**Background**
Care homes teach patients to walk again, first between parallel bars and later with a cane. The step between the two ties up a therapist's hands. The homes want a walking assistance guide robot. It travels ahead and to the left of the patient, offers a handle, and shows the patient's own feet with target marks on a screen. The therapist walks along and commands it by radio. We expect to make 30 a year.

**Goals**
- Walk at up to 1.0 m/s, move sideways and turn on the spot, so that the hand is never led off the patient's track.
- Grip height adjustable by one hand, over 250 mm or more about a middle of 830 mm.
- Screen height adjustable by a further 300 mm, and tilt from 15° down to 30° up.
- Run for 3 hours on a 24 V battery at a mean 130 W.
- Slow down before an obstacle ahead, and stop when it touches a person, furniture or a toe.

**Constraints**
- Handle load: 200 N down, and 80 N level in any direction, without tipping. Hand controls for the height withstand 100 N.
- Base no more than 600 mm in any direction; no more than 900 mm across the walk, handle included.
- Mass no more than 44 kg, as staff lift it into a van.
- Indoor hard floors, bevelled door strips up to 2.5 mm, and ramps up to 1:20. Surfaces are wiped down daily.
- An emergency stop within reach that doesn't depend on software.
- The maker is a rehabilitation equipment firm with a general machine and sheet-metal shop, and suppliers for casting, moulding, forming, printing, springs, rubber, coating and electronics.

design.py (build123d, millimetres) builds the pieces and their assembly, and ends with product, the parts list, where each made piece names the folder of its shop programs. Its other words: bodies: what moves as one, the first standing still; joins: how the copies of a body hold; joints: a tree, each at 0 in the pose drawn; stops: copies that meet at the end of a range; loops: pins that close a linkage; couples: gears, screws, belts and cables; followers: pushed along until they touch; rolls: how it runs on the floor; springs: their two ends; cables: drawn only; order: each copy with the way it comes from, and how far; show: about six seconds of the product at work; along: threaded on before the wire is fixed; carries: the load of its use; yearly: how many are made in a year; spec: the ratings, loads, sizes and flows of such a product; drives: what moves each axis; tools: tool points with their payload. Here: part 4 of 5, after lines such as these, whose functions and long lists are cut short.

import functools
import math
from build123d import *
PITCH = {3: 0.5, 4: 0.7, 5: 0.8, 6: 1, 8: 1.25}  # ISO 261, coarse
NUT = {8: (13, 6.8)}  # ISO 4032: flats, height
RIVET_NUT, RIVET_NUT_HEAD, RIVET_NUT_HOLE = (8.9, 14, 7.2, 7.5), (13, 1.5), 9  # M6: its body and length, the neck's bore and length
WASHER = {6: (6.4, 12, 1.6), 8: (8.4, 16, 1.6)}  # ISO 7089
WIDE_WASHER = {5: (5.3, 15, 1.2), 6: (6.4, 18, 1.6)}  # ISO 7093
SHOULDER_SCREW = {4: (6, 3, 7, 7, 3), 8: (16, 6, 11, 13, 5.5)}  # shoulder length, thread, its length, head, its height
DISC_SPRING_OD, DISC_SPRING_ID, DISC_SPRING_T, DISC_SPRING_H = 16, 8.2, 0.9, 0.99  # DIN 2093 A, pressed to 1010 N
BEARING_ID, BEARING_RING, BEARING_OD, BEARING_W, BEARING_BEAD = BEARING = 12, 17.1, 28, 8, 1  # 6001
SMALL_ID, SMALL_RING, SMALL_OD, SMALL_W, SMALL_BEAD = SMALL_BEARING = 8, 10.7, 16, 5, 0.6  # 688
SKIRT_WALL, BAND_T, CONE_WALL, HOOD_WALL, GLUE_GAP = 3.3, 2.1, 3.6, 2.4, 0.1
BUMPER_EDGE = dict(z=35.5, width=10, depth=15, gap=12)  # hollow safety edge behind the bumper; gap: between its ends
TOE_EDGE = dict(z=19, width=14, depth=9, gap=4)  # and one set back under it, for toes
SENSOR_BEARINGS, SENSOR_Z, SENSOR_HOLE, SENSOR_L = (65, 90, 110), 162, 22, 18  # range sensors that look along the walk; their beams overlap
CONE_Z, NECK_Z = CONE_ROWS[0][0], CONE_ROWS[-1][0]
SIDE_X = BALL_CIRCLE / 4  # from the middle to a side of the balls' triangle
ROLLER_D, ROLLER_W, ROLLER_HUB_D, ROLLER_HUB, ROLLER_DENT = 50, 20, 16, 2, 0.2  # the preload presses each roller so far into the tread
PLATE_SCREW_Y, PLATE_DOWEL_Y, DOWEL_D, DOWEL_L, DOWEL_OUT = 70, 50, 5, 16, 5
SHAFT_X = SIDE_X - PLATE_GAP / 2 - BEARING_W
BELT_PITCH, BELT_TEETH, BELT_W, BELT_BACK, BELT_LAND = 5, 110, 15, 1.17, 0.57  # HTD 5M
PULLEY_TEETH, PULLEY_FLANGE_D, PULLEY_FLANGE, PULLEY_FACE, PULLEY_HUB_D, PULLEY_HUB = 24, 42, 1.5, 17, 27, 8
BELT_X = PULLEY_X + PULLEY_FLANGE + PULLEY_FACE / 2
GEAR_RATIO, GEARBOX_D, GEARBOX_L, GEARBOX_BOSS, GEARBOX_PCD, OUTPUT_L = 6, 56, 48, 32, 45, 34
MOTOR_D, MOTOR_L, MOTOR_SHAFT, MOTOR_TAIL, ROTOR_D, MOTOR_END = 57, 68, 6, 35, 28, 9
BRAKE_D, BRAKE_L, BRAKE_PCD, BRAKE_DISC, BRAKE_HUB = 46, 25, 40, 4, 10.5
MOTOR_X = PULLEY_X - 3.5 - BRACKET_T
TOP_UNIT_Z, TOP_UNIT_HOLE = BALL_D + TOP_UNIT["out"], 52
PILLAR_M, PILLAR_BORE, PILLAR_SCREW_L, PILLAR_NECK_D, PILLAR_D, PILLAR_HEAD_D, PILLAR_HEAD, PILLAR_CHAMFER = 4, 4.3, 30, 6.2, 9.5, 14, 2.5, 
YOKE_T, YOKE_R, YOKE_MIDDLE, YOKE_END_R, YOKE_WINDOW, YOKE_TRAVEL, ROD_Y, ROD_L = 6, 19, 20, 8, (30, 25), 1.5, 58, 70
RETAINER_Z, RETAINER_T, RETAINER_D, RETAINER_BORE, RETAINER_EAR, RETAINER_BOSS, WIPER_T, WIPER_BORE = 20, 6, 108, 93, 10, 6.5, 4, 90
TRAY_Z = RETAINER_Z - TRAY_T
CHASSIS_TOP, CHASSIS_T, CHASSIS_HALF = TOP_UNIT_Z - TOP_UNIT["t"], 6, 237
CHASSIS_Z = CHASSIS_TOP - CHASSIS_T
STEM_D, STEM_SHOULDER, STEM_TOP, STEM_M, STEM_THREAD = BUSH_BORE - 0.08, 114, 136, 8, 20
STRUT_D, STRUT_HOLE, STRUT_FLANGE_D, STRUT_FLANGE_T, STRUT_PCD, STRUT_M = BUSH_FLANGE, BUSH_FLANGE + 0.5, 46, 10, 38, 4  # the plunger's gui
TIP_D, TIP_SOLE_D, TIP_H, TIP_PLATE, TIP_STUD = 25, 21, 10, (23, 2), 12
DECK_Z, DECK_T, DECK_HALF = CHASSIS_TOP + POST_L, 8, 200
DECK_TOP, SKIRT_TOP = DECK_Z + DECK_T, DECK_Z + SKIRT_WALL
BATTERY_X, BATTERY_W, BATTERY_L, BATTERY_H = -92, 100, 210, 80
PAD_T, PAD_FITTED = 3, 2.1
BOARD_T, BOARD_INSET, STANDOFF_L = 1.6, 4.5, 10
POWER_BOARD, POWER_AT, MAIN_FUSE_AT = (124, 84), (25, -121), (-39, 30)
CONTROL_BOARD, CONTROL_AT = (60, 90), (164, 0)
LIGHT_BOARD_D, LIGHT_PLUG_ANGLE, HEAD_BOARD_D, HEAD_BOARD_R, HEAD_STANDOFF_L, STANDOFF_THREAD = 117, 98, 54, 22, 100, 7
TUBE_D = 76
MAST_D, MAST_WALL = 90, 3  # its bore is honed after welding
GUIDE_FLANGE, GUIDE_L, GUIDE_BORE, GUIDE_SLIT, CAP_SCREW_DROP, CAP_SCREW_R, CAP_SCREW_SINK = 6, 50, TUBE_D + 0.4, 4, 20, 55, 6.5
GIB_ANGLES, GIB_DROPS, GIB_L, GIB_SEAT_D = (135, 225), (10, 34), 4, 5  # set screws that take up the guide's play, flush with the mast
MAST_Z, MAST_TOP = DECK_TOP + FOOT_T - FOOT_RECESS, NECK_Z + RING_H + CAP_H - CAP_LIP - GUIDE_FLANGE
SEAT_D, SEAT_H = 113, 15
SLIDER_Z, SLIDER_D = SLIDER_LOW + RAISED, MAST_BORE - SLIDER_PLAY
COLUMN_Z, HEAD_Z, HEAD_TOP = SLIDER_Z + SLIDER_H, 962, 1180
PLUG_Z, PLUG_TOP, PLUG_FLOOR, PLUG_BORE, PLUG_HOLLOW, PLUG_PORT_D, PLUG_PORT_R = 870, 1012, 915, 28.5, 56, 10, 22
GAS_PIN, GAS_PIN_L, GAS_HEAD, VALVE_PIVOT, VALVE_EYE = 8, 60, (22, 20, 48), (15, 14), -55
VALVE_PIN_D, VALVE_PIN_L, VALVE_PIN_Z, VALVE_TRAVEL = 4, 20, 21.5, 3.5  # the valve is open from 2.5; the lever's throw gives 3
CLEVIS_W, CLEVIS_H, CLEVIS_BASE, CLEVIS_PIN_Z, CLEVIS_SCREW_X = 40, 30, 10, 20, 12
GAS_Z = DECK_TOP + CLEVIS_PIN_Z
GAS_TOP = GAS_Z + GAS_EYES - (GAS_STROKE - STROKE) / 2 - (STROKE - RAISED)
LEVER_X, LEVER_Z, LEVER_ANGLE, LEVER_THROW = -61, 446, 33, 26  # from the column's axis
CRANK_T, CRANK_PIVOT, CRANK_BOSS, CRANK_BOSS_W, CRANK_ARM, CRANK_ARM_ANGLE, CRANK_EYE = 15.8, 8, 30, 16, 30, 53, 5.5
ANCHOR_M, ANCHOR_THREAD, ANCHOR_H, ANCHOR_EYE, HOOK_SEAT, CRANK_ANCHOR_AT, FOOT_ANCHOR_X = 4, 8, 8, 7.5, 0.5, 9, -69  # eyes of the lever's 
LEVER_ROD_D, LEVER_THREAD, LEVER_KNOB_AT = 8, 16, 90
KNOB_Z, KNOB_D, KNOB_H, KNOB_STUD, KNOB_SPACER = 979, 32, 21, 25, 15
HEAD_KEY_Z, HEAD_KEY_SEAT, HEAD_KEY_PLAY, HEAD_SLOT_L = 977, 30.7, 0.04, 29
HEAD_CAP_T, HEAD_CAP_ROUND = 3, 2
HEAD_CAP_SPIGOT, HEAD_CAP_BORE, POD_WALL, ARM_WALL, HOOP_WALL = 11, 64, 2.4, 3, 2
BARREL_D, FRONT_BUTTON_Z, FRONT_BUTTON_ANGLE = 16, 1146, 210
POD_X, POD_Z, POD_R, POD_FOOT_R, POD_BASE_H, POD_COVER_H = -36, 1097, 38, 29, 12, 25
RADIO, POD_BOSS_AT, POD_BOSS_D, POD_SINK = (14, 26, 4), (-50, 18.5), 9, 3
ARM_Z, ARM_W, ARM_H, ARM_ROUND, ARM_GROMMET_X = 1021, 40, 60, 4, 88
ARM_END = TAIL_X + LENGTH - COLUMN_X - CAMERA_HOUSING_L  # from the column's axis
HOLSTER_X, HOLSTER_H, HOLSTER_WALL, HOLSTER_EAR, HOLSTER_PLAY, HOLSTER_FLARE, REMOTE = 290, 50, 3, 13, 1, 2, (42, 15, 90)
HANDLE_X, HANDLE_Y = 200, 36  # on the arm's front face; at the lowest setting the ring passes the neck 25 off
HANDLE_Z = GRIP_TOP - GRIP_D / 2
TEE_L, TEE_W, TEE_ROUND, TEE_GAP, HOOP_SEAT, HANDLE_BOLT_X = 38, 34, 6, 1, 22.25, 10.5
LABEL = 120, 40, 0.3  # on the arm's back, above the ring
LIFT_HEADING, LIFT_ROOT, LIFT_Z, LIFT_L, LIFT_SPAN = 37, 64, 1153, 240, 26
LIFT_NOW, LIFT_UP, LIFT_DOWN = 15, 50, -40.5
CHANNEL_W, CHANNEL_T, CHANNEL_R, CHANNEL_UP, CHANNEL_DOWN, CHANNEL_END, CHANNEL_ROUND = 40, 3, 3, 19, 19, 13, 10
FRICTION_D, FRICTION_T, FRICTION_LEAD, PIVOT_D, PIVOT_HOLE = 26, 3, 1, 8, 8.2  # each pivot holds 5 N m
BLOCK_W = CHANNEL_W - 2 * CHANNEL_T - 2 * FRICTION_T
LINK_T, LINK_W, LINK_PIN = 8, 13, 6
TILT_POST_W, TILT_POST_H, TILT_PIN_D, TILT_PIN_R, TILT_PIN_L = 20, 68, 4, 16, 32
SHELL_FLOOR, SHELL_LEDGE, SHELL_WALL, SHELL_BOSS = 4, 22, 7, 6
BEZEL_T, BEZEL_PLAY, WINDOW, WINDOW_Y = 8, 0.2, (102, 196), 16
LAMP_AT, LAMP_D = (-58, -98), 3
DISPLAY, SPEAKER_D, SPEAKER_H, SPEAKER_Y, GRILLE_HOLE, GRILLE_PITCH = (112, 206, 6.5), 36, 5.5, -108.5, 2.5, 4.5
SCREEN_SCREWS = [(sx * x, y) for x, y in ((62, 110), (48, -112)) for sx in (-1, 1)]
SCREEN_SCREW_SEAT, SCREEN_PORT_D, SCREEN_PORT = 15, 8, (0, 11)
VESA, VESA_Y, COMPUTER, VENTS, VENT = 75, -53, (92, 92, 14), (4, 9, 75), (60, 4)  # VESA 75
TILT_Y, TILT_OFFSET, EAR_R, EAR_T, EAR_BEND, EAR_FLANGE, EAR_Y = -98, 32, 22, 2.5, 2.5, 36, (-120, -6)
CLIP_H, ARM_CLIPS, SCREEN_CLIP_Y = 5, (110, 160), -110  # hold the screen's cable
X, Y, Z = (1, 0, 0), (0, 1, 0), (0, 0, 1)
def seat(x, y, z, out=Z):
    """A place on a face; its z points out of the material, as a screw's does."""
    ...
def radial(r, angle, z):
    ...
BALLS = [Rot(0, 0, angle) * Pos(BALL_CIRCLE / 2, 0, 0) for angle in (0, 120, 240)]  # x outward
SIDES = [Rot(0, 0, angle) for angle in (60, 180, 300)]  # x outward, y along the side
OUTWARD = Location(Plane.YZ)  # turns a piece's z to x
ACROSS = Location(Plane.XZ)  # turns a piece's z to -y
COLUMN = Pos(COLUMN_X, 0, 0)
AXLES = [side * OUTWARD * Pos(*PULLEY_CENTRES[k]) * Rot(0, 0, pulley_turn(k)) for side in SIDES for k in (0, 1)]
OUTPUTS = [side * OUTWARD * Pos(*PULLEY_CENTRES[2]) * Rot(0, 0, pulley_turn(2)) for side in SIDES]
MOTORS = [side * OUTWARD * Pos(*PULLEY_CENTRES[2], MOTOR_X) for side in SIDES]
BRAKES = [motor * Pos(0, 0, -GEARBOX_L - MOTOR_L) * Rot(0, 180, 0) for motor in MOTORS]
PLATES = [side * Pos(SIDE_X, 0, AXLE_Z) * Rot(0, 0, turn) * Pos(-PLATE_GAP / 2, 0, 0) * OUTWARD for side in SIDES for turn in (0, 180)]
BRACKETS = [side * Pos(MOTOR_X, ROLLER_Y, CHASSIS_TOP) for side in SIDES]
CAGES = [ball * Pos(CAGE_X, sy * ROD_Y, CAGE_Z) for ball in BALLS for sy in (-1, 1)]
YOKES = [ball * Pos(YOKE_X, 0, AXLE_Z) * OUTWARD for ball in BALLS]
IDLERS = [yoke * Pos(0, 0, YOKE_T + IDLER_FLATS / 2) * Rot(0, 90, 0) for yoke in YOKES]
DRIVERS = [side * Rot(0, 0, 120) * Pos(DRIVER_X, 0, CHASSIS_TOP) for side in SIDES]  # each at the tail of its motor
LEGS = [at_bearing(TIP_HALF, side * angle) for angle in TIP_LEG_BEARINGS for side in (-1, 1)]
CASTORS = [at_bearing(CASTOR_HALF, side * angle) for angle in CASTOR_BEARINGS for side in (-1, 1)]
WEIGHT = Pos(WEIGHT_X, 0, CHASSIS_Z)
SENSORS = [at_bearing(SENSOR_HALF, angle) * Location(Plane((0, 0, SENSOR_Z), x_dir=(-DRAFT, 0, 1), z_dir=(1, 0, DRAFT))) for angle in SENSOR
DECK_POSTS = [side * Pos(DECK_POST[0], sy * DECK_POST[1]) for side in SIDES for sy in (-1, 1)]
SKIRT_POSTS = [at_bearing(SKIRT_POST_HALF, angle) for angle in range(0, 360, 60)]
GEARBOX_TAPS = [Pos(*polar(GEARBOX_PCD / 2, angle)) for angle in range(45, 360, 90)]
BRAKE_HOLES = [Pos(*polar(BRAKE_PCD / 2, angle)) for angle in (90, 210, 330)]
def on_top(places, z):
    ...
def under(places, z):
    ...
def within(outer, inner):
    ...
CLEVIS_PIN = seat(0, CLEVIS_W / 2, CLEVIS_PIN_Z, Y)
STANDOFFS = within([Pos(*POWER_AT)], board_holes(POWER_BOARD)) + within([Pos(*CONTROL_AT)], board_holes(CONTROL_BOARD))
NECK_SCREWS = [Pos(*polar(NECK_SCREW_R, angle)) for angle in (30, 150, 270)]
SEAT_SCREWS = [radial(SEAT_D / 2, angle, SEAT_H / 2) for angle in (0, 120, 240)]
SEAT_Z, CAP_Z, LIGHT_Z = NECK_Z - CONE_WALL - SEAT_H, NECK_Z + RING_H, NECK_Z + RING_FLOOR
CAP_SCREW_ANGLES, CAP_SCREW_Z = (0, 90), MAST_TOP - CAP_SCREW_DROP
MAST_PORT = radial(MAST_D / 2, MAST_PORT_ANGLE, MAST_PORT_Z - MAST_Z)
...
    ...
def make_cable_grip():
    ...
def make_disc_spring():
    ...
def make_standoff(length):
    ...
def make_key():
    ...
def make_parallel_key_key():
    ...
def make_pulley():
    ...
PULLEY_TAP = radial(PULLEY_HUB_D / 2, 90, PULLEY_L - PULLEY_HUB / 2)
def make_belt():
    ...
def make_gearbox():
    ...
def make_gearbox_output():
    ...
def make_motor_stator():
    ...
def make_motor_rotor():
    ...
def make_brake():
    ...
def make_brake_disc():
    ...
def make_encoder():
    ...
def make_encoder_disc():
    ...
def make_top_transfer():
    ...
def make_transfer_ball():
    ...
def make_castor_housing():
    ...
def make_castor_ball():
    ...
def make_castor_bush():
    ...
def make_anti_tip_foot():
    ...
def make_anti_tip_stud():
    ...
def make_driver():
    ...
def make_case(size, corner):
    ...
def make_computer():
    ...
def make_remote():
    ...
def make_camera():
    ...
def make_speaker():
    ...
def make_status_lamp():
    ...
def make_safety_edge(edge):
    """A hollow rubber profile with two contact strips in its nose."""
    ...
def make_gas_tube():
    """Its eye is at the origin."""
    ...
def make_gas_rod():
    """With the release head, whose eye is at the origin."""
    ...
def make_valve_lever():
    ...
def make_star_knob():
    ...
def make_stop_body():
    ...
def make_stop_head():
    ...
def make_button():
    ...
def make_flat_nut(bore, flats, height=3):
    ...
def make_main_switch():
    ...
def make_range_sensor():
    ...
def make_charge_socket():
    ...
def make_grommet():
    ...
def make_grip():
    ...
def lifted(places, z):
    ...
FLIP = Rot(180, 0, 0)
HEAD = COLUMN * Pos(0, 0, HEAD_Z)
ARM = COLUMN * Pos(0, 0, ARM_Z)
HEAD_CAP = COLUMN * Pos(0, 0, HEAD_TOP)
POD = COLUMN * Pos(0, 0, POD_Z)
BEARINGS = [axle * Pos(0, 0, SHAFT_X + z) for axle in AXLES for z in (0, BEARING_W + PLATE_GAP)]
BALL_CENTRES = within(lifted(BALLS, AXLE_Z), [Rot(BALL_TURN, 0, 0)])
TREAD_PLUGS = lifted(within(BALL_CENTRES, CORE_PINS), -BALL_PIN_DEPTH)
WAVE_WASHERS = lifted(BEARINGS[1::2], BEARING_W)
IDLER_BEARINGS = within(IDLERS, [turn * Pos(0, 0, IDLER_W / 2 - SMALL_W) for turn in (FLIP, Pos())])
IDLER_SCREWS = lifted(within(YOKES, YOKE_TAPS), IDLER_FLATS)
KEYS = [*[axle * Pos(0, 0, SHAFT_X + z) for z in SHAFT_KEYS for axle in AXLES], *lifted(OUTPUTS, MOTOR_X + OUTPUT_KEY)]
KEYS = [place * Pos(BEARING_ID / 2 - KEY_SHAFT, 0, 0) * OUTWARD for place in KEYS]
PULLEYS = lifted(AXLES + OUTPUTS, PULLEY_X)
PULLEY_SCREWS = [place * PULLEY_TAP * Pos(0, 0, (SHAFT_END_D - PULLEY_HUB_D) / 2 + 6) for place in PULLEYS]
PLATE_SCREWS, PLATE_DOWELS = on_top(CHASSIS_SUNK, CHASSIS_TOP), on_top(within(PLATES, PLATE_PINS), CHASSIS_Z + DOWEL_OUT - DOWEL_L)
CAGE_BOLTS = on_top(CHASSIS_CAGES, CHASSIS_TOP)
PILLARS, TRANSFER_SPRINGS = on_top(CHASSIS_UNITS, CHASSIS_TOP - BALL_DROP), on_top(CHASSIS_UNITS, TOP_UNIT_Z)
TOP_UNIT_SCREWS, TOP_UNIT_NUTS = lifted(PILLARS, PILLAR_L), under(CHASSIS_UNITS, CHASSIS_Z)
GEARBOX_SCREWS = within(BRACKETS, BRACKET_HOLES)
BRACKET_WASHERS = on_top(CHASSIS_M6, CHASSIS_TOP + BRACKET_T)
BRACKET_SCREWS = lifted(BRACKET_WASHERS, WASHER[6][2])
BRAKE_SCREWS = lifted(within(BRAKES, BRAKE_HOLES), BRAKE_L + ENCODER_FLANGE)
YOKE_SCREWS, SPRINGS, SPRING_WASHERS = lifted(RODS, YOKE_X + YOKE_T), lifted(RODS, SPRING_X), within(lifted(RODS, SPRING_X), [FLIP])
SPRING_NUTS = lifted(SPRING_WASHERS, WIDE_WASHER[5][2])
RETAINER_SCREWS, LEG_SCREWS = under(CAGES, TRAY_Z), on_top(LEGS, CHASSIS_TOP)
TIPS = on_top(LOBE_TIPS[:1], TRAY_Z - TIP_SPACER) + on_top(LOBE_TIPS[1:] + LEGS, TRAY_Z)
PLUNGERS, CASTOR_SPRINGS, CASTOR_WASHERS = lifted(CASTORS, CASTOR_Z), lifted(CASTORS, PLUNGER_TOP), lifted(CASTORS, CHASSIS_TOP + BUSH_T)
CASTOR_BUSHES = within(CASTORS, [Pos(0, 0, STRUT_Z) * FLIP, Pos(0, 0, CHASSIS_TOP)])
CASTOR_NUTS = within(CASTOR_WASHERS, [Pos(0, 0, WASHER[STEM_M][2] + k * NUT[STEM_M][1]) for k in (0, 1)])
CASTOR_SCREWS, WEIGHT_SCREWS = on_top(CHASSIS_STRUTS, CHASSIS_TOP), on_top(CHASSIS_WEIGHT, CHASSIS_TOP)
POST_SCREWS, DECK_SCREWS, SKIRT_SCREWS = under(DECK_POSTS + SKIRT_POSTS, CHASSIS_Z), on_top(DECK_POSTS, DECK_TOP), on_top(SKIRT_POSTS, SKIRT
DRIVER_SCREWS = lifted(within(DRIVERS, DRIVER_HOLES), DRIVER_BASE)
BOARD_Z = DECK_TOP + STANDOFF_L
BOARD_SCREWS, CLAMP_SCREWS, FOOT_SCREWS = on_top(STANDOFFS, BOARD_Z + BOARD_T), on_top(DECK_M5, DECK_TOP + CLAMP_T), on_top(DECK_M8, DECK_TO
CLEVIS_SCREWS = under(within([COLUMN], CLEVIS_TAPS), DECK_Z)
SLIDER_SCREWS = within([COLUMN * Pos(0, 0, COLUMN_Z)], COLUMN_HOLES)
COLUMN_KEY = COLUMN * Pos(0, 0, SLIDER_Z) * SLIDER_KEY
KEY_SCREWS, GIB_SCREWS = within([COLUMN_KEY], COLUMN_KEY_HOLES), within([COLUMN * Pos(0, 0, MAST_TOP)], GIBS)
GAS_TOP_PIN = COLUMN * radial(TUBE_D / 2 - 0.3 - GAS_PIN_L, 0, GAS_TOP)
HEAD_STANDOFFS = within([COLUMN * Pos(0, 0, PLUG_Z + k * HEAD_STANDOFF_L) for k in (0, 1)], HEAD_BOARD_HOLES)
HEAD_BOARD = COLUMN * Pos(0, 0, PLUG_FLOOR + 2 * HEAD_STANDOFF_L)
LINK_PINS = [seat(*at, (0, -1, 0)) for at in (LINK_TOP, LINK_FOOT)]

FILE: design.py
SEAT_SET_SCREWS = [COLUMN * Pos(0, 0, SEAT_Z) * place * Pos(0, 0, (MAST_D - SEAT_D) / 2 + 10) for place in SEAT_SCREWS]
LIGHT_SCREWS = on_top(within([COLUMN], NECK_SCREWS), LIGHT_Z + BOARD_T)
CAP_SCREWS = [COLUMN * radial(CAP_SCREW_R, angle, CAP_SCREW_Z) for angle in CAP_SCREW_ANGLES]
PANEL = within([HEAD_CAP], PANEL_HOLES)
PANEL_NUTS = within(lifted(PANEL, -HEAD_CAP_T), [FLIP])
HEAD_SCREWS = within([HEAD], HEAD_CAP_HOLES) + within([POD], POD_HOLES)
HANDLE_NUTS, HANDLE_POST_SCREWS = within([ARM], ARM_NUT_HOLES), lifted(within([HANDLE_POST], HANDLE_SINKS), -HANDLE_SINK_DEPTH)
HANDLE_SCREWS = under(within([TEE], HANDLE_BOLTS), HANDLE_Z - TEE_W / 2)
SLEEVE_SCREWS = within([SLEEVE], SLEEVE_TAPS)
GRIPS = [HANDLE * Rot(0, turn, 0) * Pos(HOOP_X, 0, 0) * Rot(0, 180, 0) * Rot(0, 0, 90) for turn in (0, 180)]
CAMERA_SCREWS, HOLSTER_SCREWS = within([ARM], ARM_CAMERA_HOLES), lifted(within([ARM], ARM_HOLSTER_TAPS), ARM_WALL)
PIVOTS = [(ROOT * ACROSS, BLOCK_W / 2, CHANNEL_T), (WRIST * ACROSS, BLOCK_W / 2, CHANNEL_T), (TILT * OUTWARD * FLIP, TILT_POST_W / 2, EAR_T)]  # place, half its core, cheek
FRICTION_WASHERS = [place * turn * Pos(0, 0, core) for place, core, cheek in PIVOTS for turn in (Pos(), FLIP)]
PIVOT_BOLTS = [place * Pos(0, 0, core + FRICTION_T + cheek) for place, core, cheek in PIVOTS]
PIVOT_WASHERS = [place * FLIP * Pos(0, 0, core + FRICTION_T + cheek) for place, core, cheek in PIVOTS]
DISC_SPRINGS = lifted(PIVOT_WASHERS, WASHER[PIVOT_D][2])
PIVOT_NUTS = lifted(DISC_SPRINGS, DISC_SPRING_H)

LINK_DOWELS = [block * ACROSS * Pos(0, -LIFT_SPAN, -BLOCK_W / 2) for block in (ROOT, WRIST)]
WRIST_BOLTS = lifted(within([WRIST * ACROSS], WRIST_HOLES), -WRIST_SINK)
VESA_SCREWS, COMPUTER_SCREWS = within([SCREEN], under(VESA_HOLES, -EAR_T)), within([SCREEN], COMPUTER_HOLES)
BEZEL_SCREWS = [SCREEN * seat(x, y, SCREEN_SCREW_SEAT, (0, 0, -1)) for x, y in SCREEN_SCREWS]
BEZEL = SCREEN * Pos(0, 0, SHELL_LEDGE)
CLIPS = [*[CHANNEL * Pos(x, CHANNEL_T - CHANNEL_W / 2, 0) * Rot(-90, 0, 0) for x in ARM_CLIPS], SCREEN * Pos(0, SCREEN_CLIP_Y, SHELL_FLOOR) * Rot(0, 0, 90)]
COVER_SCREWS = within([POD], under(POD_BOSSES, POD_SINK - POD_BASE_H))

if __name__ == "__main__":
    def at(places, piece):
        return [place * piece for place in places]

    assembly = Compound(children=[
        Pos(0, 0, CHASSIS_Z) * make_chassis(),  # Chassis-1
        *at(PLATES[::2], make_roller_plate()),  # Roller plate
        *at(PLATES[1::2], make_floating_plate()),  # Floating plate
        *at(WAVE_WASHERS, make_wave_washer()),  # Wave washer
        *at(PLATE_DOWELS, make_dowel(DOWEL_D, DOWEL_L)),  # Plate dowel
        *at(PLATE_SCREWS, make_sunk_screw(5, 16)),  # Plate screw
        *at(BEARINGS, make_bearing_ring(BEARING, outer=True)),  # Bearing outer ring
        *at(BEARINGS, make_bearing_ring(BEARING, outer=False)),  # Bearing inner ring
        *at(lifted(AXLES, SHAFT_X), make_roller_shaft()),  # Roller shaft
        *at(lifted(AXLES, SIDE_X - ROLLER_W / 2), make_roller()),  # Roller
        *at(lifted(AXLES, SIDE_X + ROLLER_W / 2), make_roller_spacer()),  # Roller spacer
        *at(KEYS, make_key()),  # Key
        *at(PULLEYS, make_pulley()),  # Pulley
        *at(PULLEY_SCREWS, make_set_screw(5, 6)),  # Pulley screw
        *at(within(SIDES, [OUTWARD * Pos(0, 0, BELT_X)]), make_belt()),  # Belt
        *at(BRACKETS, make_motor_bracket()),  # Motor bracket
        *at(BRACKET_WASHERS, make_sleeve(*WASHER[6])),  # Bracket washer
        *at(BRACKET_SCREWS, make_cap_screw(6, 12)),  # Bracket screw
        *at(MOTORS, make_gearbox()),  # Gearbox
        *at(lifted(OUTPUTS, MOTOR_X), make_gearbox_output()),  # Gearbox output
        *at(lifted(MOTORS, -GEARBOX_L), make_motor_stator()),  # Motor stator
        *at(lifted(MOTORS, -GEARBOX_L), make_motor_rotor()),  # Motor rotor
        *at(GEARBOX_SCREWS, make_button_screw(5, 12)),  # Gearbox screw
        *at(BRAKES, make_brake()),  # Brake
        *at(BRAKES, make_brake_disc()),  # Brake disc
        *at(lifted(BRAKES, BRAKE_L), make_encoder()),  # Encoder
        *at(lifted(BRAKES, BRAKE_L), make_encoder_disc()),  # Encoder disc
        *at(BRAKE_SCREWS, make_cap_screw(3, 35)),  # Brake screw
        *at(BALL_CENTRES, make_ball_core()),  # Ball core
        *at(BALL_CENTRES, make_ball_tread()),  # Ball tread
        *at(TREAD_PLUGS, make_tread_plug()),  # Tread plug
        *at(lifted(BALLS, TOP_UNIT_Z), make_top_transfer()),  # Top transfer
        *at(lifted(BALLS, TOP_UNIT_Z), make_transfer_ball()),  # Top transfer ball
        *at(TRANSFER_SPRINGS, make_transfer_spring()),  # Transfer spring
        *at(PILLARS, make_transfer_pillar()),  # Transfer pillar
        *at(TOP_UNIT_SCREWS, make_cap_screw(PILLAR_M, PILLAR_SCREW_L)),  # Transfer screw
        *at(TOP_UNIT_NUTS, make_lock_nut(PILLAR_M)),  # Transfer nut
        *at(CAGES, make_cage_post()),  # Cage post
        *at(CAGE_BOLTS, make_cap_screw(5, 16)),  # Cage screw
        *at(YOKES, make_yoke()),  # Yoke
        *at(IDLERS, make_idler()),  # Idler
        *at(IDLERS, make_idler_axle()),  # Idler axle
        *at(IDLER_BEARINGS, make_bearing_ring(SMALL_BEARING, outer=True)),  # Idler outer ring
        *at(IDLER_BEARINGS, make_bearing_ring(SMALL_BEARING, outer=False)),  # Idler inner ring
        *at(IDLER_SCREWS, make_cap_screw(3, 10)),  # Idler screw
        *at(YOKE_SCREWS, make_sunk_screw(5, ROD_L)),  # Yoke screw
        *at(SPRINGS, make_preload_spring()),  # Preload spring
        *at(SPRING_WASHERS, make_sleeve(*WIDE_WASHER[5])),  # Spring washer
        *at(SPRING_NUTS, make_lock_nut(5)),  # Spring nut
        *at(lifted(BALLS, RETAINER_Z + RETAINER_T), make_wiper()),  # Wiper
        *at(lifted(BALLS, RETAINER_Z), make_retainer()),  # Retainer
        Pos(0, 0, TRAY_Z) * make_undertray(),  # Undertray-1
        Pos() * make_tray_rim(),  # Tray rim-1
        Pos() * make_safety_edge(BUMPER_EDGE),  # Bumper switch-1
        Pos() * make_safety_edge(TOE_EDGE),  # Toe switch-1
        *at(RETAINER_SCREWS, make_button_screw(5, 16)),  # Retainer screw
        *at(on_top(LEGS, RETAINER_Z), make_anti_tip_leg()),  # Anti-tip leg
        *at(LEG_SCREWS, make_cap_screw(6, 16)),  # Leg screw
        TIPS[0] * make_foot_spacer(),  # Foot spacer-1
        *at(TIPS, make_anti_tip_foot()),  # Anti-tip foot
        *at(TIPS, make_anti_tip_stud()),  # Anti-tip stud
        *at(lifted(CASTORS, CHASSIS_Z), make_castor_guide()),  # Castor guide
        *at(CASTOR_BUSHES, make_castor_bush()),  # Castor bush
        *at(CASTOR_SPRINGS, make_castor_spring()),  # Castor spring
        *at(PLUNGERS, make_castor_plunger()),  # Castor plunger
        *at(PLUNGERS, make_castor_housing()),  # Castor housing
        *at(PLUNGERS, make_castor_ball()),  # Castor ball
        *at(CASTOR_WASHERS, make_sleeve(*WASHER[STEM_M])),  # Castor washer
        *at(CASTOR_NUTS, make_flat_nut(STEM_M, *NUT[STEM_M])),  # Castor nut
        *at(CASTOR_SCREWS, make_sunk_screw(STRUT_M, 16)),  # Castor screw
        WEIGHT * make_counterweight(),  # Counterweight-1
        *at(WEIGHT_SCREWS, make_cap_screw(6, 16)),  # Weight screw
        *at(DRIVERS, make_driver()),  # Motor driver
        *at(DRIVER_SCREWS, make_cap_screw(4, 8)),  # Driver screw
        *at(on_top(DECK_POSTS + SKIRT_POSTS, CHASSIS_TOP), make_post()),  # Post
        *at(POST_SCREWS + DECK_SCREWS, make_cap_screw(6, 16)),  # Post screw
        Pos(0, 0, DECK_Z) * make_deck(),  # Deck-1
        Pos(BATTERY_X, 0, DECK_TOP) * make_case((BATTERY_W, BATTERY_L, BATTERY_H), 12),  # Battery-1
        Pos(BATTERY_X, 0, DECK_TOP + CLAMP_H - PAD_T) * make_battery_pad(),  # Battery pad-1
        Pos(BATTERY_X, 0, DECK_TOP) * make_battery_clamp(),  # Battery clamp-1
        *at(CLAMP_SCREWS, make_cap_screw(5, 10)),  # Clamp screw
        *at(on_top(STANDOFFS, DECK_TOP), make_standoff(STANDOFF_L)),  # Standoff
        Pos(*POWER_AT, BOARD_Z) * make_power_board(),  # Power board-1
        Pos(*CONTROL_AT, BOARD_Z) * make_control_board(),  # Control board-1
        *at(BOARD_SCREWS, make_cap_screw(3, 6)),  # Board screw
        COLUMN * Pos(0, 0, DECK_TOP) * make_clevis(),  # Clevis-1
        *at(CLEVIS_SCREWS, make_cap_screw(6, 16)),  # Clevis screw
        COLUMN * Pos(0, 0, DECK_TOP) * CLEVIS_PIN * FLIP * make_dowel(GAS_PIN, CLEVIS_W),  # Clevis pin-1
        COLUMN * Pos(0, 0, GAS_Z) * make_gas_rod(),  # Gas spring rod-1
        COLUMN * Pos(0, 0, GAS_Z) * make_valve_lever(),  # Valve lever-1
        COLUMN * Pos(0, 0, GAS_Z + VALVE_PIN_Z) * make_dowel(VALVE_PIN_D, VALVE_PIN_L),  # Valve pin-1
        COLUMN * Pos(0, 0, GAS_TOP) * make_gas_tube(),  # Gas spring tube-1
        GAS_TOP_PIN * make_pull_dowel(GAS_PIN, GAS_PIN_L),  # Plug pin-1
        COLUMN * Pos(0, 0, DECK_TOP) * make_mast_foot(),  # Mast foot-1
        COLUMN * Pos(0, 0, MAST_Z) * make_mast(),  # Mast-1
        COLUMN * Pos(0, 0, LEVER_Z) * make_lever_lug(),  # Lever lug-1
        *at(FOOT_SCREWS, make_cap_screw(8, 20)),  # Foot screw
        COLUMN * Pos(0, 0, MAST_TOP) * make_top_guide(),  # Top guide-1
        *at(GIB_SCREWS, make_set_screw(4, GIB_L)),  # Gib screw
        COLUMN * Pos(0, 0, SLIDER_Z) * make_slider(),  # Slider-1
        *at(SLIDER_SCREWS, make_button_screw(4, 12)),  # Slider screw
        COLUMN_KEY * make_column_key(),  # Column key-1
        *at(KEY_SCREWS, make_button_screw(5, 20)),  # Key screw
        COLUMN * Pos(0, 0, COLUMN_Z) * make_column(),  # Column-1
        COLUMN * Pos(0, 0, PLUG_Z) * make_column_plug(),  # Column plug-1
        COLUMN * Pos(0, 0, HEAD_KEY_Z) * Location(HEAD_KEYWAY) * Rot(0, 0, 90) * make_parallel_key_key(),  # Head key-1
        *at(HEAD_STANDOFFS, make_standoff(HEAD_STANDOFF_L)),  # Head standoff
        COLUMN * Pos(0, PLUG_PORT_R, PLUG_FLOOR) * make_cable_grip(),  # Cable grip-1
        HEAD_BOARD * make_head_board(),  # Head board-1
        *at(lifted(HEAD_STANDOFFS[3:], HEAD_STANDOFF_L + BOARD_T), make_cap_screw(3, 6)),  # Head board screw
        LEVER * make_lever_crank(),  # Lever crank-1
        COLUMN * Pos(0, 0, LEVER_Z) * LUG_TAP * make_shoulder_screw(CRANK_PIVOT),  # Lever pivot-1
        LEVER * Pos(CRANK_BOSS - LEVER_THREAD, 0, 0) * OUTWARD * make_lever_rod(),  # Lever rod-1
        LEVER * Pos(LEVER_KNOB_AT, 0, 0) * OUTWARD * make_lever_knob(),  # Lever knob-1
        Location(Plane(LINK_FOOT, x_dir=LINK_TOP - LINK_FOOT, z_dir=(0, -1, 0))) * Pos(0, 0, 0.5) * make_release_link(),  # Release link-1
        *at(LINK_PINS, make_shoulder_screw(4)),  # Link screw
        *at(ANCHORS, make_spring_anchor()),  # Spring anchor
        Location(Plane(HOOKS[0], Y, HOOKS[1] - HOOKS[0])) * make_lever_spring(),  # Lever spring-1
        Pos() * make_skirt(),  # Skirt-1
        Pos() * make_band(),  # Band-1
        Pos() * make_bumper(),  # Bumper-1
        *at(SENSORS, make_range_sensor()),  # Range sensor
        *at(on_top(SKIRT_POSTS, SKIRT_TOP), make_sleeve(*WIDE_WASHER[6])),  # Skirt washer
        *at(SKIRT_SCREWS, make_button_screw(6, 16)),  # Skirt screw
        COLUMN * Pos(0, 0, SEAT_Z) * make_neck_seat(),  # Neck seat-1
        *at(SEAT_SET_SCREWS, make_set_screw(5, 10)),  # Seat screw
        Pos() * make_cone(),  # Cone-1
        HOOD * make_hood(),  # Hood-1
        HOOD * HOOD_SWITCH * make_main_switch(),  # Main switch-1
        HOOD * HOOD_SOCKET * make_charge_socket(),  # Charge socket-1
        HOOD * HOOD_SOCKET * Pos(0, 0, -HOOD_WALL) * FLIP * make_flat_nut(12, 14),  # Socket nut-1
        COLUMN * Pos(0, 0, NECK_Z) * make_neck_ring(),  # Neck ring-1
        COLUMN * Pos(0, 0, LIGHT_Z) * make_light_board(),  # Light board-1
        *at(LIGHT_SCREWS, make_cap_screw(3, 16)),  # Neck screw
        COLUMN * Pos(0, 0, CAP_Z) * make_neck_cap(),  # Neck cap-1
        *at(CAP_SCREWS, make_button_screw(3, 16)),  # Cap screw
        HEAD * make_head_tube(),  # Head tube-1
        HEAD * HEAD_KNOB * make_sleeve(6.4, 10, KNOB_SPACER),  # Knob spacer-1
        HEAD * HEAD_KNOB * Pos(0, 0, KNOB_SPACER) * make_star_knob(),  # Star knob-1
        HEAD_CAP * make_head_cap(),  # Head cap-1
        *at(HEAD_SCREWS, make_button_screw(3, 6)),  # Head screw
        PANEL[0] * make_stop_body(),  # Stop button-1
        PANEL[0] * make_stop_head(),  # Stop button head-1
        PANEL[1] * make_button(),  # Yellow button-1
        *at([PANEL[2], HEAD * HEAD_BUTTON], make_button()),  # Black button
        *at(PANEL_NUTS, make_flat_nut(BARREL_D, 18)),  # Button nut
        POD * make_pod_base(),  # Pod base-1
        POD * make_pod_cover(),  # Pod cover-1
        *at(COVER_SCREWS, make_tapping_screw(16)),  # Cover screw
        POD * Pos(-TUBE_D / 2 - 14, 0, POD_WALL - POD_BASE_H) * make_case(RADIO, 1),  # Radio-1
        ARM * make_handle_arm(),  # Handle arm-1
        *at([ARM * ARM_GROMMET, COLUMN * Pos(0, 0, MAST_Z) * MAST_PORT], make_grommet()),  # Grommet
        ARM * Pos(ARM_END, 0, 0) * make_camera_housing(),  # Camera housing-1
        ARM * Pos(ARM_END, 0, 0) * CAMERA_SEAT * make_camera(),  # Camera-1
        *at(CAMERA_SCREWS, make_tapping_screw(9.5)),  # Camera screw
        ARM * Pos(HOLSTER_X, ARM_W / 2, 0) * make_holster(),  # Holster-1
        *at(HOLSTER_SCREWS, make_button_screw(3, 6)),  # Holster screw
        ARM * Pos(HOLSTER_X, ARM_W / 2 + ARM_WALL + REMOTE[1] / 2 + HOLSTER_PLAY, HOLSTER_WALL - HOLSTER_H / 2) * make_remote(),  # Remote-1
        ARM * Pos(HANDLE_X, -ARM_W / 2, 0) * ACROSS * make_case(LABEL, 3),  # Sliding label-1
        *at(HANDLE_NUTS, make_rivet_nut()),  # Rivet nut
        HANDLE_POST * make_handle_post(),  # Handle post-1
        *at(HANDLE_POST_SCREWS, make_cap_screw(6, 30)),  # Handle screw
        *at([TEE * turn * OUTWARD for turn in (FLIP, Pos())], make_handle_tee()),  # Handle tee
        *at([HANDLE, HANDLE * Rot(0, 0, 180)], make_hoop()),  # Hoop

        *at(GRIPS, make_grip()),  # Grip
        SLEEVE * make_hoop_sleeve(),  # Hoop sleeve-1
        *at(SLEEVE_SCREWS, make_set_screw(5, 5)),  # Sleeve screw
        *at(HANDLE_SCREWS, make_cap_screw(6, 50)),  # Handle bolt
        ROOT * ACROSS * make_root_block(),  # Root block-1
        CHANNEL * make_screen_arm(),  # Screen arm-1
        ROOT * Pos(0, 0, -LIFT_SPAN) * Rot(0, -LIFT_NOW, 0) * ACROSS * Pos(0, 0, -LINK_T / 2) * make_arm_link(),  # Arm link-1
        WRIST * ACROSS * make_wrist_block(),  # Wrist block-1
        *at(LINK_DOWELS, make_dowel(LINK_PIN, BLOCK_W)),  # Link pin
        *at(FRICTION_WASHERS, make_friction_washer()),  # Friction washer
        *at(PIVOT_BOLTS[:2], make_button_screw(PIVOT_D, 55)),  # Arm bolt
        PIVOT_BOLTS[2] * make_button_screw(PIVOT_D, 45),  # Tilt bolt-1
        *at(PIVOT_WASHERS, make_sleeve(*WASHER[PIVOT_D])),  # Pivot washer
        *at(DISC_SPRINGS, make_disc_spring()),  # Disc spring
        *at(PIVOT_NUTS, make_lock_nut(PIVOT_D)),  # Pivot nut
        TILT * OUTWARD * make_tilt_post(),  # Tilt post-1
        TILT * OUTWARD * Pos(0, -TILT_PIN_R, -TILT_PIN_L / 2) * make_dowel(TILT_PIN_D, TILT_PIN_L),  # Tilt pin-1
        *at(WRIST_BOLTS, make_cap_screw(5, 20)),  # Wrist screw
        SCREEN * make_right_bracket(),  # Right bracket-1
        SCREEN * make_left_bracket(),  # Left bracket-1
        *at(VESA_SCREWS, make_button_screw(4, 12)),  # Vesa screw
        SCREEN * make_screen_shell(),  # Screen shell-1
        SCREEN * COMPUTER_AT * make_computer(),  # Computer-1
        *at(COMPUTER_SCREWS, make_button_screw(3, 8)),  # Computer screw
        BEZEL * make_bezel(),  # Bezel-1
        BEZEL * Pos(0, WINDOW_Y, 0) * make_case(DISPLAY, 3.5),  # Display-1
        BEZEL * Pos(0, SPEAKER_Y, DISPLAY[2]) * make_speaker(),  # Speaker-1
        BEZEL * Pos(*LAMP_AT) * make_status_lamp(),  # Status lamp-1
        *at(BEZEL_SCREWS, make_tapping_screw(13)),  # Bezel screw
        *at(CLIPS, make_cable_clip()),  # Cable clip
    ])


# ---------------------------------------------------------------- the product
def copies(name, *numbers):
    """The copies of a piece with these numbers; a range gives all of its own."""
    return [f"{name}-{n}" for some in numbers for n in (some if isinstance(some, range) else [some])]


def every(name, places):
    return copies(name, range(1, len(places) + 1))


def point(place, x=0, y=0, z=0):
    return [round(v, 3) for v in (place * Pos(x, y, z)).position]


def way(place, local=Z):
    return [round(v, 6) for v in (place * Pos(*local)).position - place.position]


def made(name, material, finish, **more):
    return {name: {"folder": name.lower().replace(" ", "_").replace("-", "_"), "material": material, "finish": finish, **more}}


def unit(name, material, finish, grams, *threads, **more):
    return {"bought": name, "material": material, "finish": finish, "grams": grams, **({"threads": list(threads)} if threads else {}), **more}


def thread(place, d, length, male=False, pitch=None):
    return {"male": male, "d": d, "pitch": pitch or PITCH[d], "from": point(place), "to": point(place, z=-length)}


def put(names, side, travel):
    return {"put": names if isinstance(names, list) else [names], "from": list(side), "travel": travel}


def drive_in(name, places, travel, *numbers, local=Z):
    """Steps for screws and the like: each comes along its own axis, and those that point one way go in together."""
    ways = {}
    for n in [n for some in numbers for n in (some if isinstance(some, range) else [some])] or range(1, len(places) + 1):
        ways.setdefault(tuple(way(places[n - 1], local)), []).append(f"{name}-{n}")
    return [put(names, side, travel) for side, names in ways.items()]


def group(name, steps, side, travel):
    return [{"group": name, "steps": steps}, put("@" + name, side, travel)]


ALU, ALU_TUBE, ALU_SHEET, STEEL, ACETAL = "aluminium 6061-T6", "aluminium 6063-T6", "aluminium 5052-H32", "mild steel S235", "acetal (POM)"
TREAD = "rubber"  # a millable polyurethane
WHITE, BLACK, WHITE_PLASTIC, BLACK_PLASTIC, TEAL = "#f1f1ec paint", "#17181a paint", "#f1f1ec plastic", "#17181a plastic", "#1fb3b8 plastic"
GEAR_MOTOR = "brushless motor 24 V 100 W 3000 rpm with planetary gearbox 6:1, frame 57, keyed shaft 12"
BRAKE = "spring-applied brake 0.5 N m, 24 V, bore 6, 46 x 25"
ENCODER = "incremental encoder kit, 500 lines, 5 V, bore 6"
TOP_TRANSFER = "ball castor 45, flange 96 with 3 screws, steel ball, 600 kg"
BALL_CASTOR = "ball castor 22, press-in 36, steel ball, 130 kg"
TIP_FOOT = f"non-marking rubber foot with stud {TIP_D} x {TIP_H}, M6 x {TIP_STUD}, 28 kg"
GAS_SPRING = "self-locking gas spring 10/28, stroke 285, with brake valve and release lever, 100 N"
STOP_BUTTON = "emergency stop mushroom button, 16 mm barrel, two NC contacts, 24 V 3 A"
CHARGE_SOCKET = "charging socket for a 5.5 x 2.5 barrel plug, M12, 30 V 5 A"
BUTTON = "push button with domed cap, 16 mm barrel, momentary, 24 V 3 A"
BELOW, BACK, AHEAD, LEFT = (0, 0, -1), (0, -1, 0), Y, (-1, 0, 0)

# Screws in metal that have no lock nut are set with thread-locking compound.
STANDARD = {
    "Plate dowel": f"ISO2338 {DOWEL_D}x{DOWEL_L}", "Plate screw": "ISO10642 M5x16", "Bearing outer ring": "BEARING 6001", "Bearing inner ring": "BEARING 6001",
    "Pulley screw": "ISO4026 M5x6", "Bracket washer": "ISO7089 M6", "Bracket screw": "ISO4762 M6x12", "Gearbox screw": "ISO7380 M5x12", "Brake screw": "ISO4762 M3x35",
    "Transfer screw": f"ISO4762 M{PILLAR_M}x{PILLAR_SCREW_L}", "Transfer nut": f"ISO10511 M{PILLAR_M}",
    "Idler outer ring": "BEARING 688", "Idler inner ring": "BEARING 688", "Idler screw": "ISO4762 M3x10",
    "Gib screw": f"ISO4026 M4x{GIB_L}", "Cage screw": "ISO4762 M5x16", "Yoke screw": f"ISO10642 M5x{ROD_L}", "Spring nut": "ISO10511 M5",
    "Retainer screw": "ISO7380 M5x16", "Leg screw": "ISO4762 M6x16", "Driver screw": "ISO4762 M4x8", "Post screw": "ISO4762 M6x16", "Clamp screw": "ISO4762 M5x10",
    "Castor washer": "ISO7089 M8", "Castor nut": "ISO4032 M8", "Castor screw": "ISO10642 M4x16", "Weight screw": "ISO4762 M6x16",
    "Board screw": "ISO4762 M3x6", "Head board screw": "ISO4762 M3x6", "Clevis screw": "ISO4762 M6x16", "Clevis pin": f"ISO2338 {GAS_PIN}x{CLEVIS_W}",
    "Foot screw": "ISO4762 M8x20", "Slider screw": "ISO7380 M4x12", "Key screw": "ISO7380 M5x20", "Skirt screw": "ISO7380 M6x16", "Seat screw": "ISO4026 M5x10",
    "Neck screw": "ISO4762 M3x16", "Cap screw": "ISO7380 M3x16", "Head screw": "ISO7380 M3x6", "Camera screw": "TAPPING 2.9x9.5", "Holster screw": "ISO7380 M3x6",
    "Sleeve screw": "ISO4026 M5x5", "Handle bolt": "ISO4762 M6x50", "Handle screw": "ISO4762 M6x30", "Link pin": f"ISO2338 {LINK_PIN}x{BLOCK_W}", "Arm bolt": "ISO7380 M8x55", "Tilt bolt": "ISO7380 M8x45",
    "Pivot washer": "ISO7089 M8", "Pivot nut": "ISO10511 M8", "Wrist screw": "ISO4762 M5x20", "Vesa screw": "ISO7380 M4x12", "Computer screw": "ISO7380 M3x8",
    "Bezel screw": "TAPPING 2.9x13", "Cover screw": "TAPPING 2.9x16"}

PIECES = {
    **made("Skirt", "ABS", BLACK_PLASTIC), **made("Band", "PC", TEAL), **made("Bumper", "rubber EPDM", "black rubber"),
    **made("Cone", "ABS", WHITE_PLASTIC), **made("Hood", "ABS", BLACK_PLASTIC), **made("Neck seat", ALU, "aluminium"),
    **made("Neck ring", "acrylic", "#9df0d2 plastic"), **made("Neck cap", ACETAL, WHITE_PLASTIC),
    **made("Chassis", STEEL, "zinc steel"), **made("Roller plate", ALU, "aluminium"), **made("Roller", ALU, "aluminium"), **made("Roller shaft", "steel C45", "steel"),
    **made("Floating plate", ALU, "aluminium"), **made("Idler", ALU, "aluminium"), **made("Idler axle", "free-cutting steel 11SMnPb30", "steel"),
    **made("Tread plug", TREAD, "#3a3a3c rubber"), **made("Tray rim", ALU_SHEET, BLACK), **made("Lever spring", "spring steel", "steel"),
    **made("Roller spacer", "free-cutting steel 11SMnPb30", "steel"), **made("Undertray", ALU_SHEET, BLACK),
    **made("Motor bracket", STEEL, "zinc steel"), **made("Ball core", ALU, "aluminium"), **made("Ball tread", TREAD, "#3a3a3c rubber"),
    **made("Cage post", ALU, "aluminium"), **made("Yoke", ALU, "aluminium"), **made("Preload spring", "spring steel", "steel"),
    **made("Transfer pillar", "free-cutting steel 11SMnPb30", "zinc steel"), **made("Transfer spring", "spring steel", "steel"),
    **made("Retainer", ALU, "aluminium"), **made("Wiper", "felt", "grey felt"), **made("Anti-tip leg", ALU, "aluminium"), **made("Foot spacer", ALU, "aluminium"), **made("Post", ALU, "aluminium"),
    **made("Castor guide", ALU, "aluminium"), **made("Castor plunger", ALU, "black anodised aluminium", threads=[thread(Pos(0, 0, PLUNGER_L), STEM_M, STEM_THREAD, male=True)]),
    **made("Castor spring", "spring steel", "steel"), **made("Counterweight", STEEL, "zinc steel"),
    **made("Deck", ALU, "aluminium"), **made("Battery clamp", STEEL, "zinc steel"), **made("Battery pad", "foam", "black foam"),
    **made("Power board", "FR4", "green"), **made("Control board", "FR4", "green"), **made("Light board", "FR4", "white"), **made("Head board", "FR4", "green"),
    **made("Mast foot", ALU, "aluminium"), **made("Mast", ALU_TUBE, "aluminium"), **made("Lever lug", ALU, "aluminium"), **made("Clevis", ALU, "aluminium"),
    **made("Lever crank", ALU, "aluminium", threads=[thread(CRANK_TAP, LEVER_ROD_D, LEVER_THREAD + 2)]),
    **made("Lever rod", "alloy steel 42CrMo4", "nickel", threads=[thread(end, LEVER_ROD_D, LEVER_THREAD, male=True) for end in (Pos(0, 0, LEVER_ROD_L), FLIP)]),
    **made("Lever knob", ACETAL, BLACK_PLASTIC, threads=[thread(FLIP, LEVER_ROD_D, LEVER_THREAD + 2)]), **made("Release link", ALU, "aluminium"),
    **made("Slider", "phenolic laminate", "brown plastic"), **made("Column key", "brass C360", "brass"), **made("Top guide", ACETAL, WHITE_PLASTIC),
    **made("Column", ALU_TUBE, WHITE), **made("Column plug", ALU, "aluminium"), **made("Head tube", ALU_TUBE, WHITE), **made("Head cap", ALU, WHITE),
    **made("Pod base", "PETG", TEAL), **made("Pod cover", "PETG", WHITE_PLASTIC), **made("Handle arm", ALU_TUBE, WHITE),
    **made("Camera housing", "ABS", WHITE_PLASTIC), **made("Holster", "ABS", WHITE_PLASTIC),
    **made("Handle post", ALU, BLACK), **made("Handle tee", ALU, WHITE), **made("Hoop", ALU_TUBE, WHITE), **made("Hoop sleeve", ALU, WHITE),
    **made("Root block", ALU, WHITE), **made("Wrist block", ALU, WHITE), **made("Screen arm", ALU_SHEET, WHITE), **made("Arm link", ALU, BLACK),
    **made("Friction washer", "phenolic laminate", "brown plastic"), **made("Tilt post", ALU, BLACK),
    **made("Right bracket", ALU_SHEET, WHITE), **made("Left bracket", ALU_SHEET, WHITE), **made("Screen shell", "ABS", WHITE_PLASTIC), **made("Bezel", "ABS", BLACK_PLASTIC),
    **{name: {"bought": standard} for name, standard in STANDARD.items()},
    "Skirt washer": unit("wide washer 6.4 x 18 x 1.6, ISO 7093", "steel", "zinc steel", 2.8),
    "Spring washer": unit("wide washer 5.3 x 15 x 1.2, ISO 7093", "steel", "zinc steel", 1.5),
    "Wave washer": unit("wave spring washer for bearing 6001, 27.6 x 23 x 0.3, 40 N", "spring steel", "bright steel", 0.43, flexible=True),
    "Rivet nut": unit("blind rivet nut M6, flat head, sheet 0.5-3, steel", "zinc steel", "zinc steel", 4.3, thread(Pos(0, 0, -RIVET_NUT[3]), 6, RIVET_NUT[1] - RIVET_NUT[3])),
    "Spring anchor": unit("spring anchor M4 x 8 with a 3 mm eye", "steel", "zinc steel", 1.9, thread(Pos(), ANCHOR_M, ANCHOR_THREAD, male=True)),
    "Bumper switch": unit("self-adhesive hollow safety edge 10 x 15, 1465 long, four-wire, 30 V 1 A, closes at 10 N and 1 mm, folds 8", "rubber", "black rubber", 165),
    "Toe switch": unit("self-adhesive hollow safety edge 14 x 9, 1473 long, four-wire, 30 V 1 A, closes at 10 N and 1 mm, folds 6", "rubber", "#6d6f72 rubber", 135),
    "Range sensor": unit(f"snap-in ultrasonic range sensor for a {SENSOR_HOLE} mm hole, 0.03 to 2 m, beam 60 degrees, RS-485, 5 V 0.1 W", "ABS", BLACK_PLASTIC, 12),
    "Head key": unit("parallel key DIN6885 A 8 x 7 x 25, steel C45", "steel C45", "bright steel", 10.24),
    "Status lamp": unit("green LED 3 mm with resistor and leads, 12 V 0.1 W", "PC", "#2fbf5a plastic", 0.2),
    "Tilt pin": unit(f"hardened dowel pin {TILT_PIN_D} m6 x {TILT_PIN_L}, ISO 8734", "bearing steel 100Cr6", "steel", 3.1),
    "Plug pin": unit(f"pull dowel {GAS_PIN} m6 x {GAS_PIN_L} with an M5 thread for the extractor, ISO 8735", "bearing steel 100Cr6", "steel", 22),
    "Cable clip": unit("self-adhesive cable clip for a 5 mm cable, base 12 x 12", "PA6", BLACK_PLASTIC, 0.4),
    "Cable grip": unit("split rubber strain-relief bush for a 6.5 mm cable in a 10 mm hole", "rubber", "black rubber", 0.8),
    "Key": unit("round-ended key 4 x 4 x 16, DIN 6885 A", "steel C45", "steel", 1.9),
    "Pulley": unit("timing pulley HTD 5M, 24 teeth, 15 mm belt, bore 12, keyway", "aluminium 6061", "aluminium", 58.9, thread(PULLEY_TAP, 5, (PULLEY_HUB_D - BEARING_ID) / 2)),
    "Belt": unit(f"timing belt round-tooth 5 mm, {BELT_W} wide, endless, {BELT_PITCH * BELT_TEETH} long, {BELT_TEETH} teeth", "rubber", "black rubber", 30, flexible=True),
    "Gearbox": unit(GEAR_MOTOR, "steel", "steel", 560, *[thread(tap, 5, 10) for tap in GEARBOX_TAPS]),
    "Gearbox output": unit(GEAR_MOTOR, "steel", "steel", 130),
    "Motor stator": unit(GEAR_MOTOR, "steel and copper", "black paint", 600, *[thread(tap, 3, 8) for tap in under(BRAKE_HOLES, -MOTOR_L)]),
    "Motor rotor": unit(GEAR_MOTOR, "steel", "steel", 210),
    "Brake": unit(BRAKE, "steel", "zinc steel", 210), "Brake disc": unit(BRAKE, "steel", "steel", 20),
    "Encoder": unit(ENCODER, "PC", BLACK_PLASTIC, 14), "Encoder disc": unit(ENCODER, "aluminium", "aluminium", 3),
    "Top transfer": unit(TOP_TRANSFER, "steel", "zinc steel", 553.2), "Top transfer ball": unit(TOP_TRANSFER, "steel", "steel", 372.2),
    "Castor housing": unit(BALL_CASTOR, "zinc steel", "blackened steel", 128.1), "Castor ball": unit(BALL_CASTOR, "bearing steel", "steel", 43.5),
    "Castor bush": unit("flanged plain bush 12 x 14 x 12, flange 20, plastic", "filled pa6 with solid lubricant", "dark grey plastic", 0.94),
    "Anti-tip foot": unit(TIP_FOOT, "rubber", "#6d6f72 rubber", 4), "Anti-tip stud": unit(TIP_FOOT, "zinc steel", "zinc steel", 8.7, thread(Pos(0, 0, TIP_STUD), 6, TIP_STUD, male=True)),
    "Motor driver": unit("brushless servo driver 24 V, 10 A, 20 A peak, RS-485, encoder input", "aluminium", BLACK, 160),
    "Battery": unit("lithium-ion battery pack 25.2 V 20 Ah, 45 A, with protection board and thermistor", "ABS", "#24458c plastic", 3200),
    **{name: unit(f"hexagon standoff M3 x {length}, male-female, brass", "brass", "brass", grams, thread(Pos(), 3, 6, male=True), thread(Pos(0, 0, length), 3, STANDOFF_THREAD))
       for name, length, grams in (("Standoff", STANDOFF_L, 2), ("Head standoff", HEAD_STANDOFF_L, 22))},
    "Gas spring tube": unit(GAS_SPRING, "steel", "black paint", 430), "Gas spring rod": unit(GAS_SPRING, "steel", "zinc steel", 305),
    "Valve pin": unit(GAS_SPRING, "steel", "steel", 2),
    "Valve lever": unit(GAS_SPRING, "steel", "zinc steel", 22, thread(seat(VALVE_EYE, -CRANK_T / 2, VALVE_PIVOT[1], BACK), 3, CRANK_T)),
    "Lever pivot": unit("shoulder screw 8 x 16, M6, ISO 7379, 12.9", "steel", "blackened steel", 14, thread(Pos(), 6, SHOULDER_SCREW[CRANK_PIVOT][2], male=True)),
    "Link screw": unit("shoulder screw 4 x 6, M3, 12.9", "steel", "blackened steel", 1.7, thread(Pos(), 3, SHOULDER_SCREW[4][2], male=True)),
    "Main switch": unit("snap-in round rocker switch for a 23 mm hole, on-off, 24 V 10 A", "PA6", BLACK_PLASTIC, 8.5),
    "Charge socket": unit(CHARGE_SOCKET, "PA6", BLACK_PLASTIC, 2.6, thread(Pos(), 12, 14, male=True, pitch=1)),
    "Socket nut": unit(CHARGE_SOCKET, "brass", "nickel", 1.4, thread(FLIP, 12, 3, pitch=1)),
    "Knob spacer": unit(f"aluminium spacer 10 x 6.4 x {KNOB_SPACER}", "aluminium", "aluminium", 1.9),
    "Star knob": unit("star knob 32, M6x25 stud, DIN 6336", "PA6", BLACK_PLASTIC, 16, thread(Pos(), 6, KNOB_STUD, male=True)),
    "Stop button": unit(STOP_BUTTON, "PA6", BLACK_PLASTIC, 10, thread(Pos(), BARREL_D, 12, male=True, pitch=1)), "Stop button head": unit(STOP_BUTTON, "PA6", "#c8201c plastic", 6),
    "Yellow button": unit(BUTTON + ", yellow", "PA6", "#e3c21e plastic", 6, thread(Pos(), BARREL_D, 12, male=True, pitch=1)),
    "Black button": unit(BUTTON + ", black", "PA6", BLACK_PLASTIC, 6, thread(Pos(), BARREL_D, 12, male=True, pitch=1)),
    "Button nut": unit("panel nut M16 x 1, 18 across flats", "brass", "nickel", 2.4, thread(FLIP, BARREL_D, 3, pitch=1)),
    "Radio": unit("2.4 GHz radio module with antenna, serial, 5 V 0.2 W", "FR4", "#1d3f8a plastic", 3),
    "Grommet": unit("push-in rubber grommet with a tapered lip, hole 12, bore 7, wall 3", "rubber", "black rubber", 0.9),
    "Camera": unit("USB bullet camera 24 x 28, wide-angle lens, 5 V 1 W", "aluminium", BLACK, 25),
    "Remote": unit("radio remote control with four keys and its own coin cell", "ABS", "#d8d8d4 plastic", 55),
    "Sliding label": unit("self-adhesive label 120 x 40 x 0.3, printed on its back: stay within reach of the patient, and the pull at which the braked robot slides", "PC", "#e3c21e plastic", 1.7),
    "Grip": unit("foam grip sleeve, bore 22, 32 across", "foam", "black foam", 8),
    "Disc spring": unit("disc spring 16 x 8.2 x 0.9 of series A, 1.25 high when free, fitted at 0.99 for 1010 N", "spring steel", "blackened steel", 1.1),
    "Computer": unit("fanless single-board computer in a case, VESA 75, 12 V 10 W", "aluminium", "aluminium", 190, *[thread(tap, 4, 8) for tap in under([Pos(0, -VESA_Y) * hole for hole in VESA_HOLES], 0)],
                     *[thread(tap, 3, 7) for tap in COMPUTER_TAPS]),
    "Display": unit("touch display panel 8.9 inch, 12 V 4 W", "glass", "#3a5f9e glass", 260),
    "Speaker": unit("flat loudspeaker, 36 across, 8 ohm, 1 W", "steel", "black", 9)}

THREE, SIX = range(1, 4), range(1, 7)
SIDE_OF = {k: (k + 1) // 2 for k in SIX}  # of each roller
PILLARS_OF = {b: range(3 * b - 2, 3 * b + 1) for b in THREE}  # each transfer unit

BODIES = {
    "frame": ["Chassis-1"],
    **{f"output {s}": [f"Gearbox output-{s}", f"Pulley-{6 + s}", f"Pulley screw-{6 + s}", f"Key-{12 + s}"] for s in THREE},
    **{f"rotor {s}": [f"Motor rotor-{s}", f"Brake disc-{s}", f"Encoder disc-{s}"] for s in THREE},
    **{f"roller {k}": [f"Roller shaft-{k}", f"Roller-{k}", f"Roller spacer-{k}", f"Pulley-{k}", f"Pulley screw-{k}", *copies("Key", k, 6 + k), *copies("Bearing inner ring", 2 * k - 1, 2 * k)] for k in SIX},
    **{f"transfer {b}": [f"Top transfer-{b}", f"Top transfer ball-{b}"] for b in THREE},
    **{f"ball {b}": [f"Ball core-{b}", f"Ball tread-{b}", *copies("Tread plug", 2 * b - 1, 2 * b)] for b in THREE},
    **{f"yoke {b}": [f"Yoke-{b}", f"Idler axle-{b}", *[copy for name in ("Idler inner ring", "Idler screw", "Yoke screw", "Spring washer", "Spring nut") for copy in copies(name, 2 * b - 1, 2 * b)]] for b in THREE},
    **{f"idler {b}": [f"Idler-{b}", *copies("Idler outer ring", 2 * b - 1, 2 * b)] for b in THREE},
    **{f"castor {k}": [f"Castor plunger-{k}", f"Castor housing-{k}", f"Castor washer-{k}", *copies("Castor nut", 2 * k - 1, 2 * k)] for k in SIX},
    **{f"castor ball {k}": [f"Castor ball-{k}"] for k in SIX},
    "height lever": ["Lever crank-1", "Lever rod-1", "Lever knob-1", "Link screw-1", "Spring anchor-2"],
    "release link": ["Release link-1"],
    "valve lever": ["Valve lever-1", "Link screw-2"],
    "valve pin": ["Valve pin-1"],
    "column": ["Column-1", "Slider-1", *every("Slider screw", SLIDER_SCREWS), "Column key-1", *copies("Key screw", 1, 2), "Column plug-1", "Head key-1", "Plug pin-1", "Gas spring tube-1",
               "Cable grip-1", *copies("Head standoff", SIX), "Head board-1", *copies("Head board screw", THREE),
               "Head tube-1", "Knob spacer-1", "Star knob-1", "Head cap-1", *every("Head screw", HEAD_SCREWS), "Stop button-1", "Stop button head-1", "Yellow button-1",
               *copies("Black button", 1, 2), *every("Button nut", PANEL_NUTS), "Pod base-1", "Pod cover-1", *copies("Cover screw", 1, 2), "Radio-1", "Handle arm-1", "Grommet-1", "Camera housing-1", "Camera-1",
               *copies("Camera screw", 1, 2), "Holster-1", *copies("Holster screw", 1, 2), "Remote-1", "Sliding label-1", *copies("Rivet nut", 1, 2), "Handle post-1", *copies("Handle screw", 1, 2), *copies("Handle tee", 1, 2), *copies("Hoop", 1, 2),
               *copies("Grip", 1, 2), "Hoop sleeve-1", *copies("Sleeve screw", 1, 2), *copies("Handle bolt", 1, 2), "Root block-1", "Link pin-1", *copies("Friction washer", 1, 2)],
    "screen arm": ["Screen arm-1", *copies("Cable clip", 1, 2), *[copy for name in ("Arm bolt", "Pivot washer", "Disc spring", "Pivot nut") for copy in copies(name, 1, 2)]],
    "arm link": ["Arm link-1"],
    "wrist": ["Wrist block-1", "Link pin-2", *copies("Friction washer", range(3, 7)), "Tilt post-1", "Tilt pin-1", *copies("Wrist screw", 1, 2)],
    "screen": ["Screen shell-1", "Right bracket-1", "Left bracket-1", *every("Vesa screw", VESA_SCREWS), "Computer-1", *copies("Computer screw", 1, 2), "Bezel-1", "Display-1", "Speaker-1", "Status lamp-1",
               *every("Bezel screw", BEZEL_SCREWS), "Cable clip-3", "Tilt bolt-1", "Pivot washer-3", "Disc spring-3", "Pivot nut-3"]}
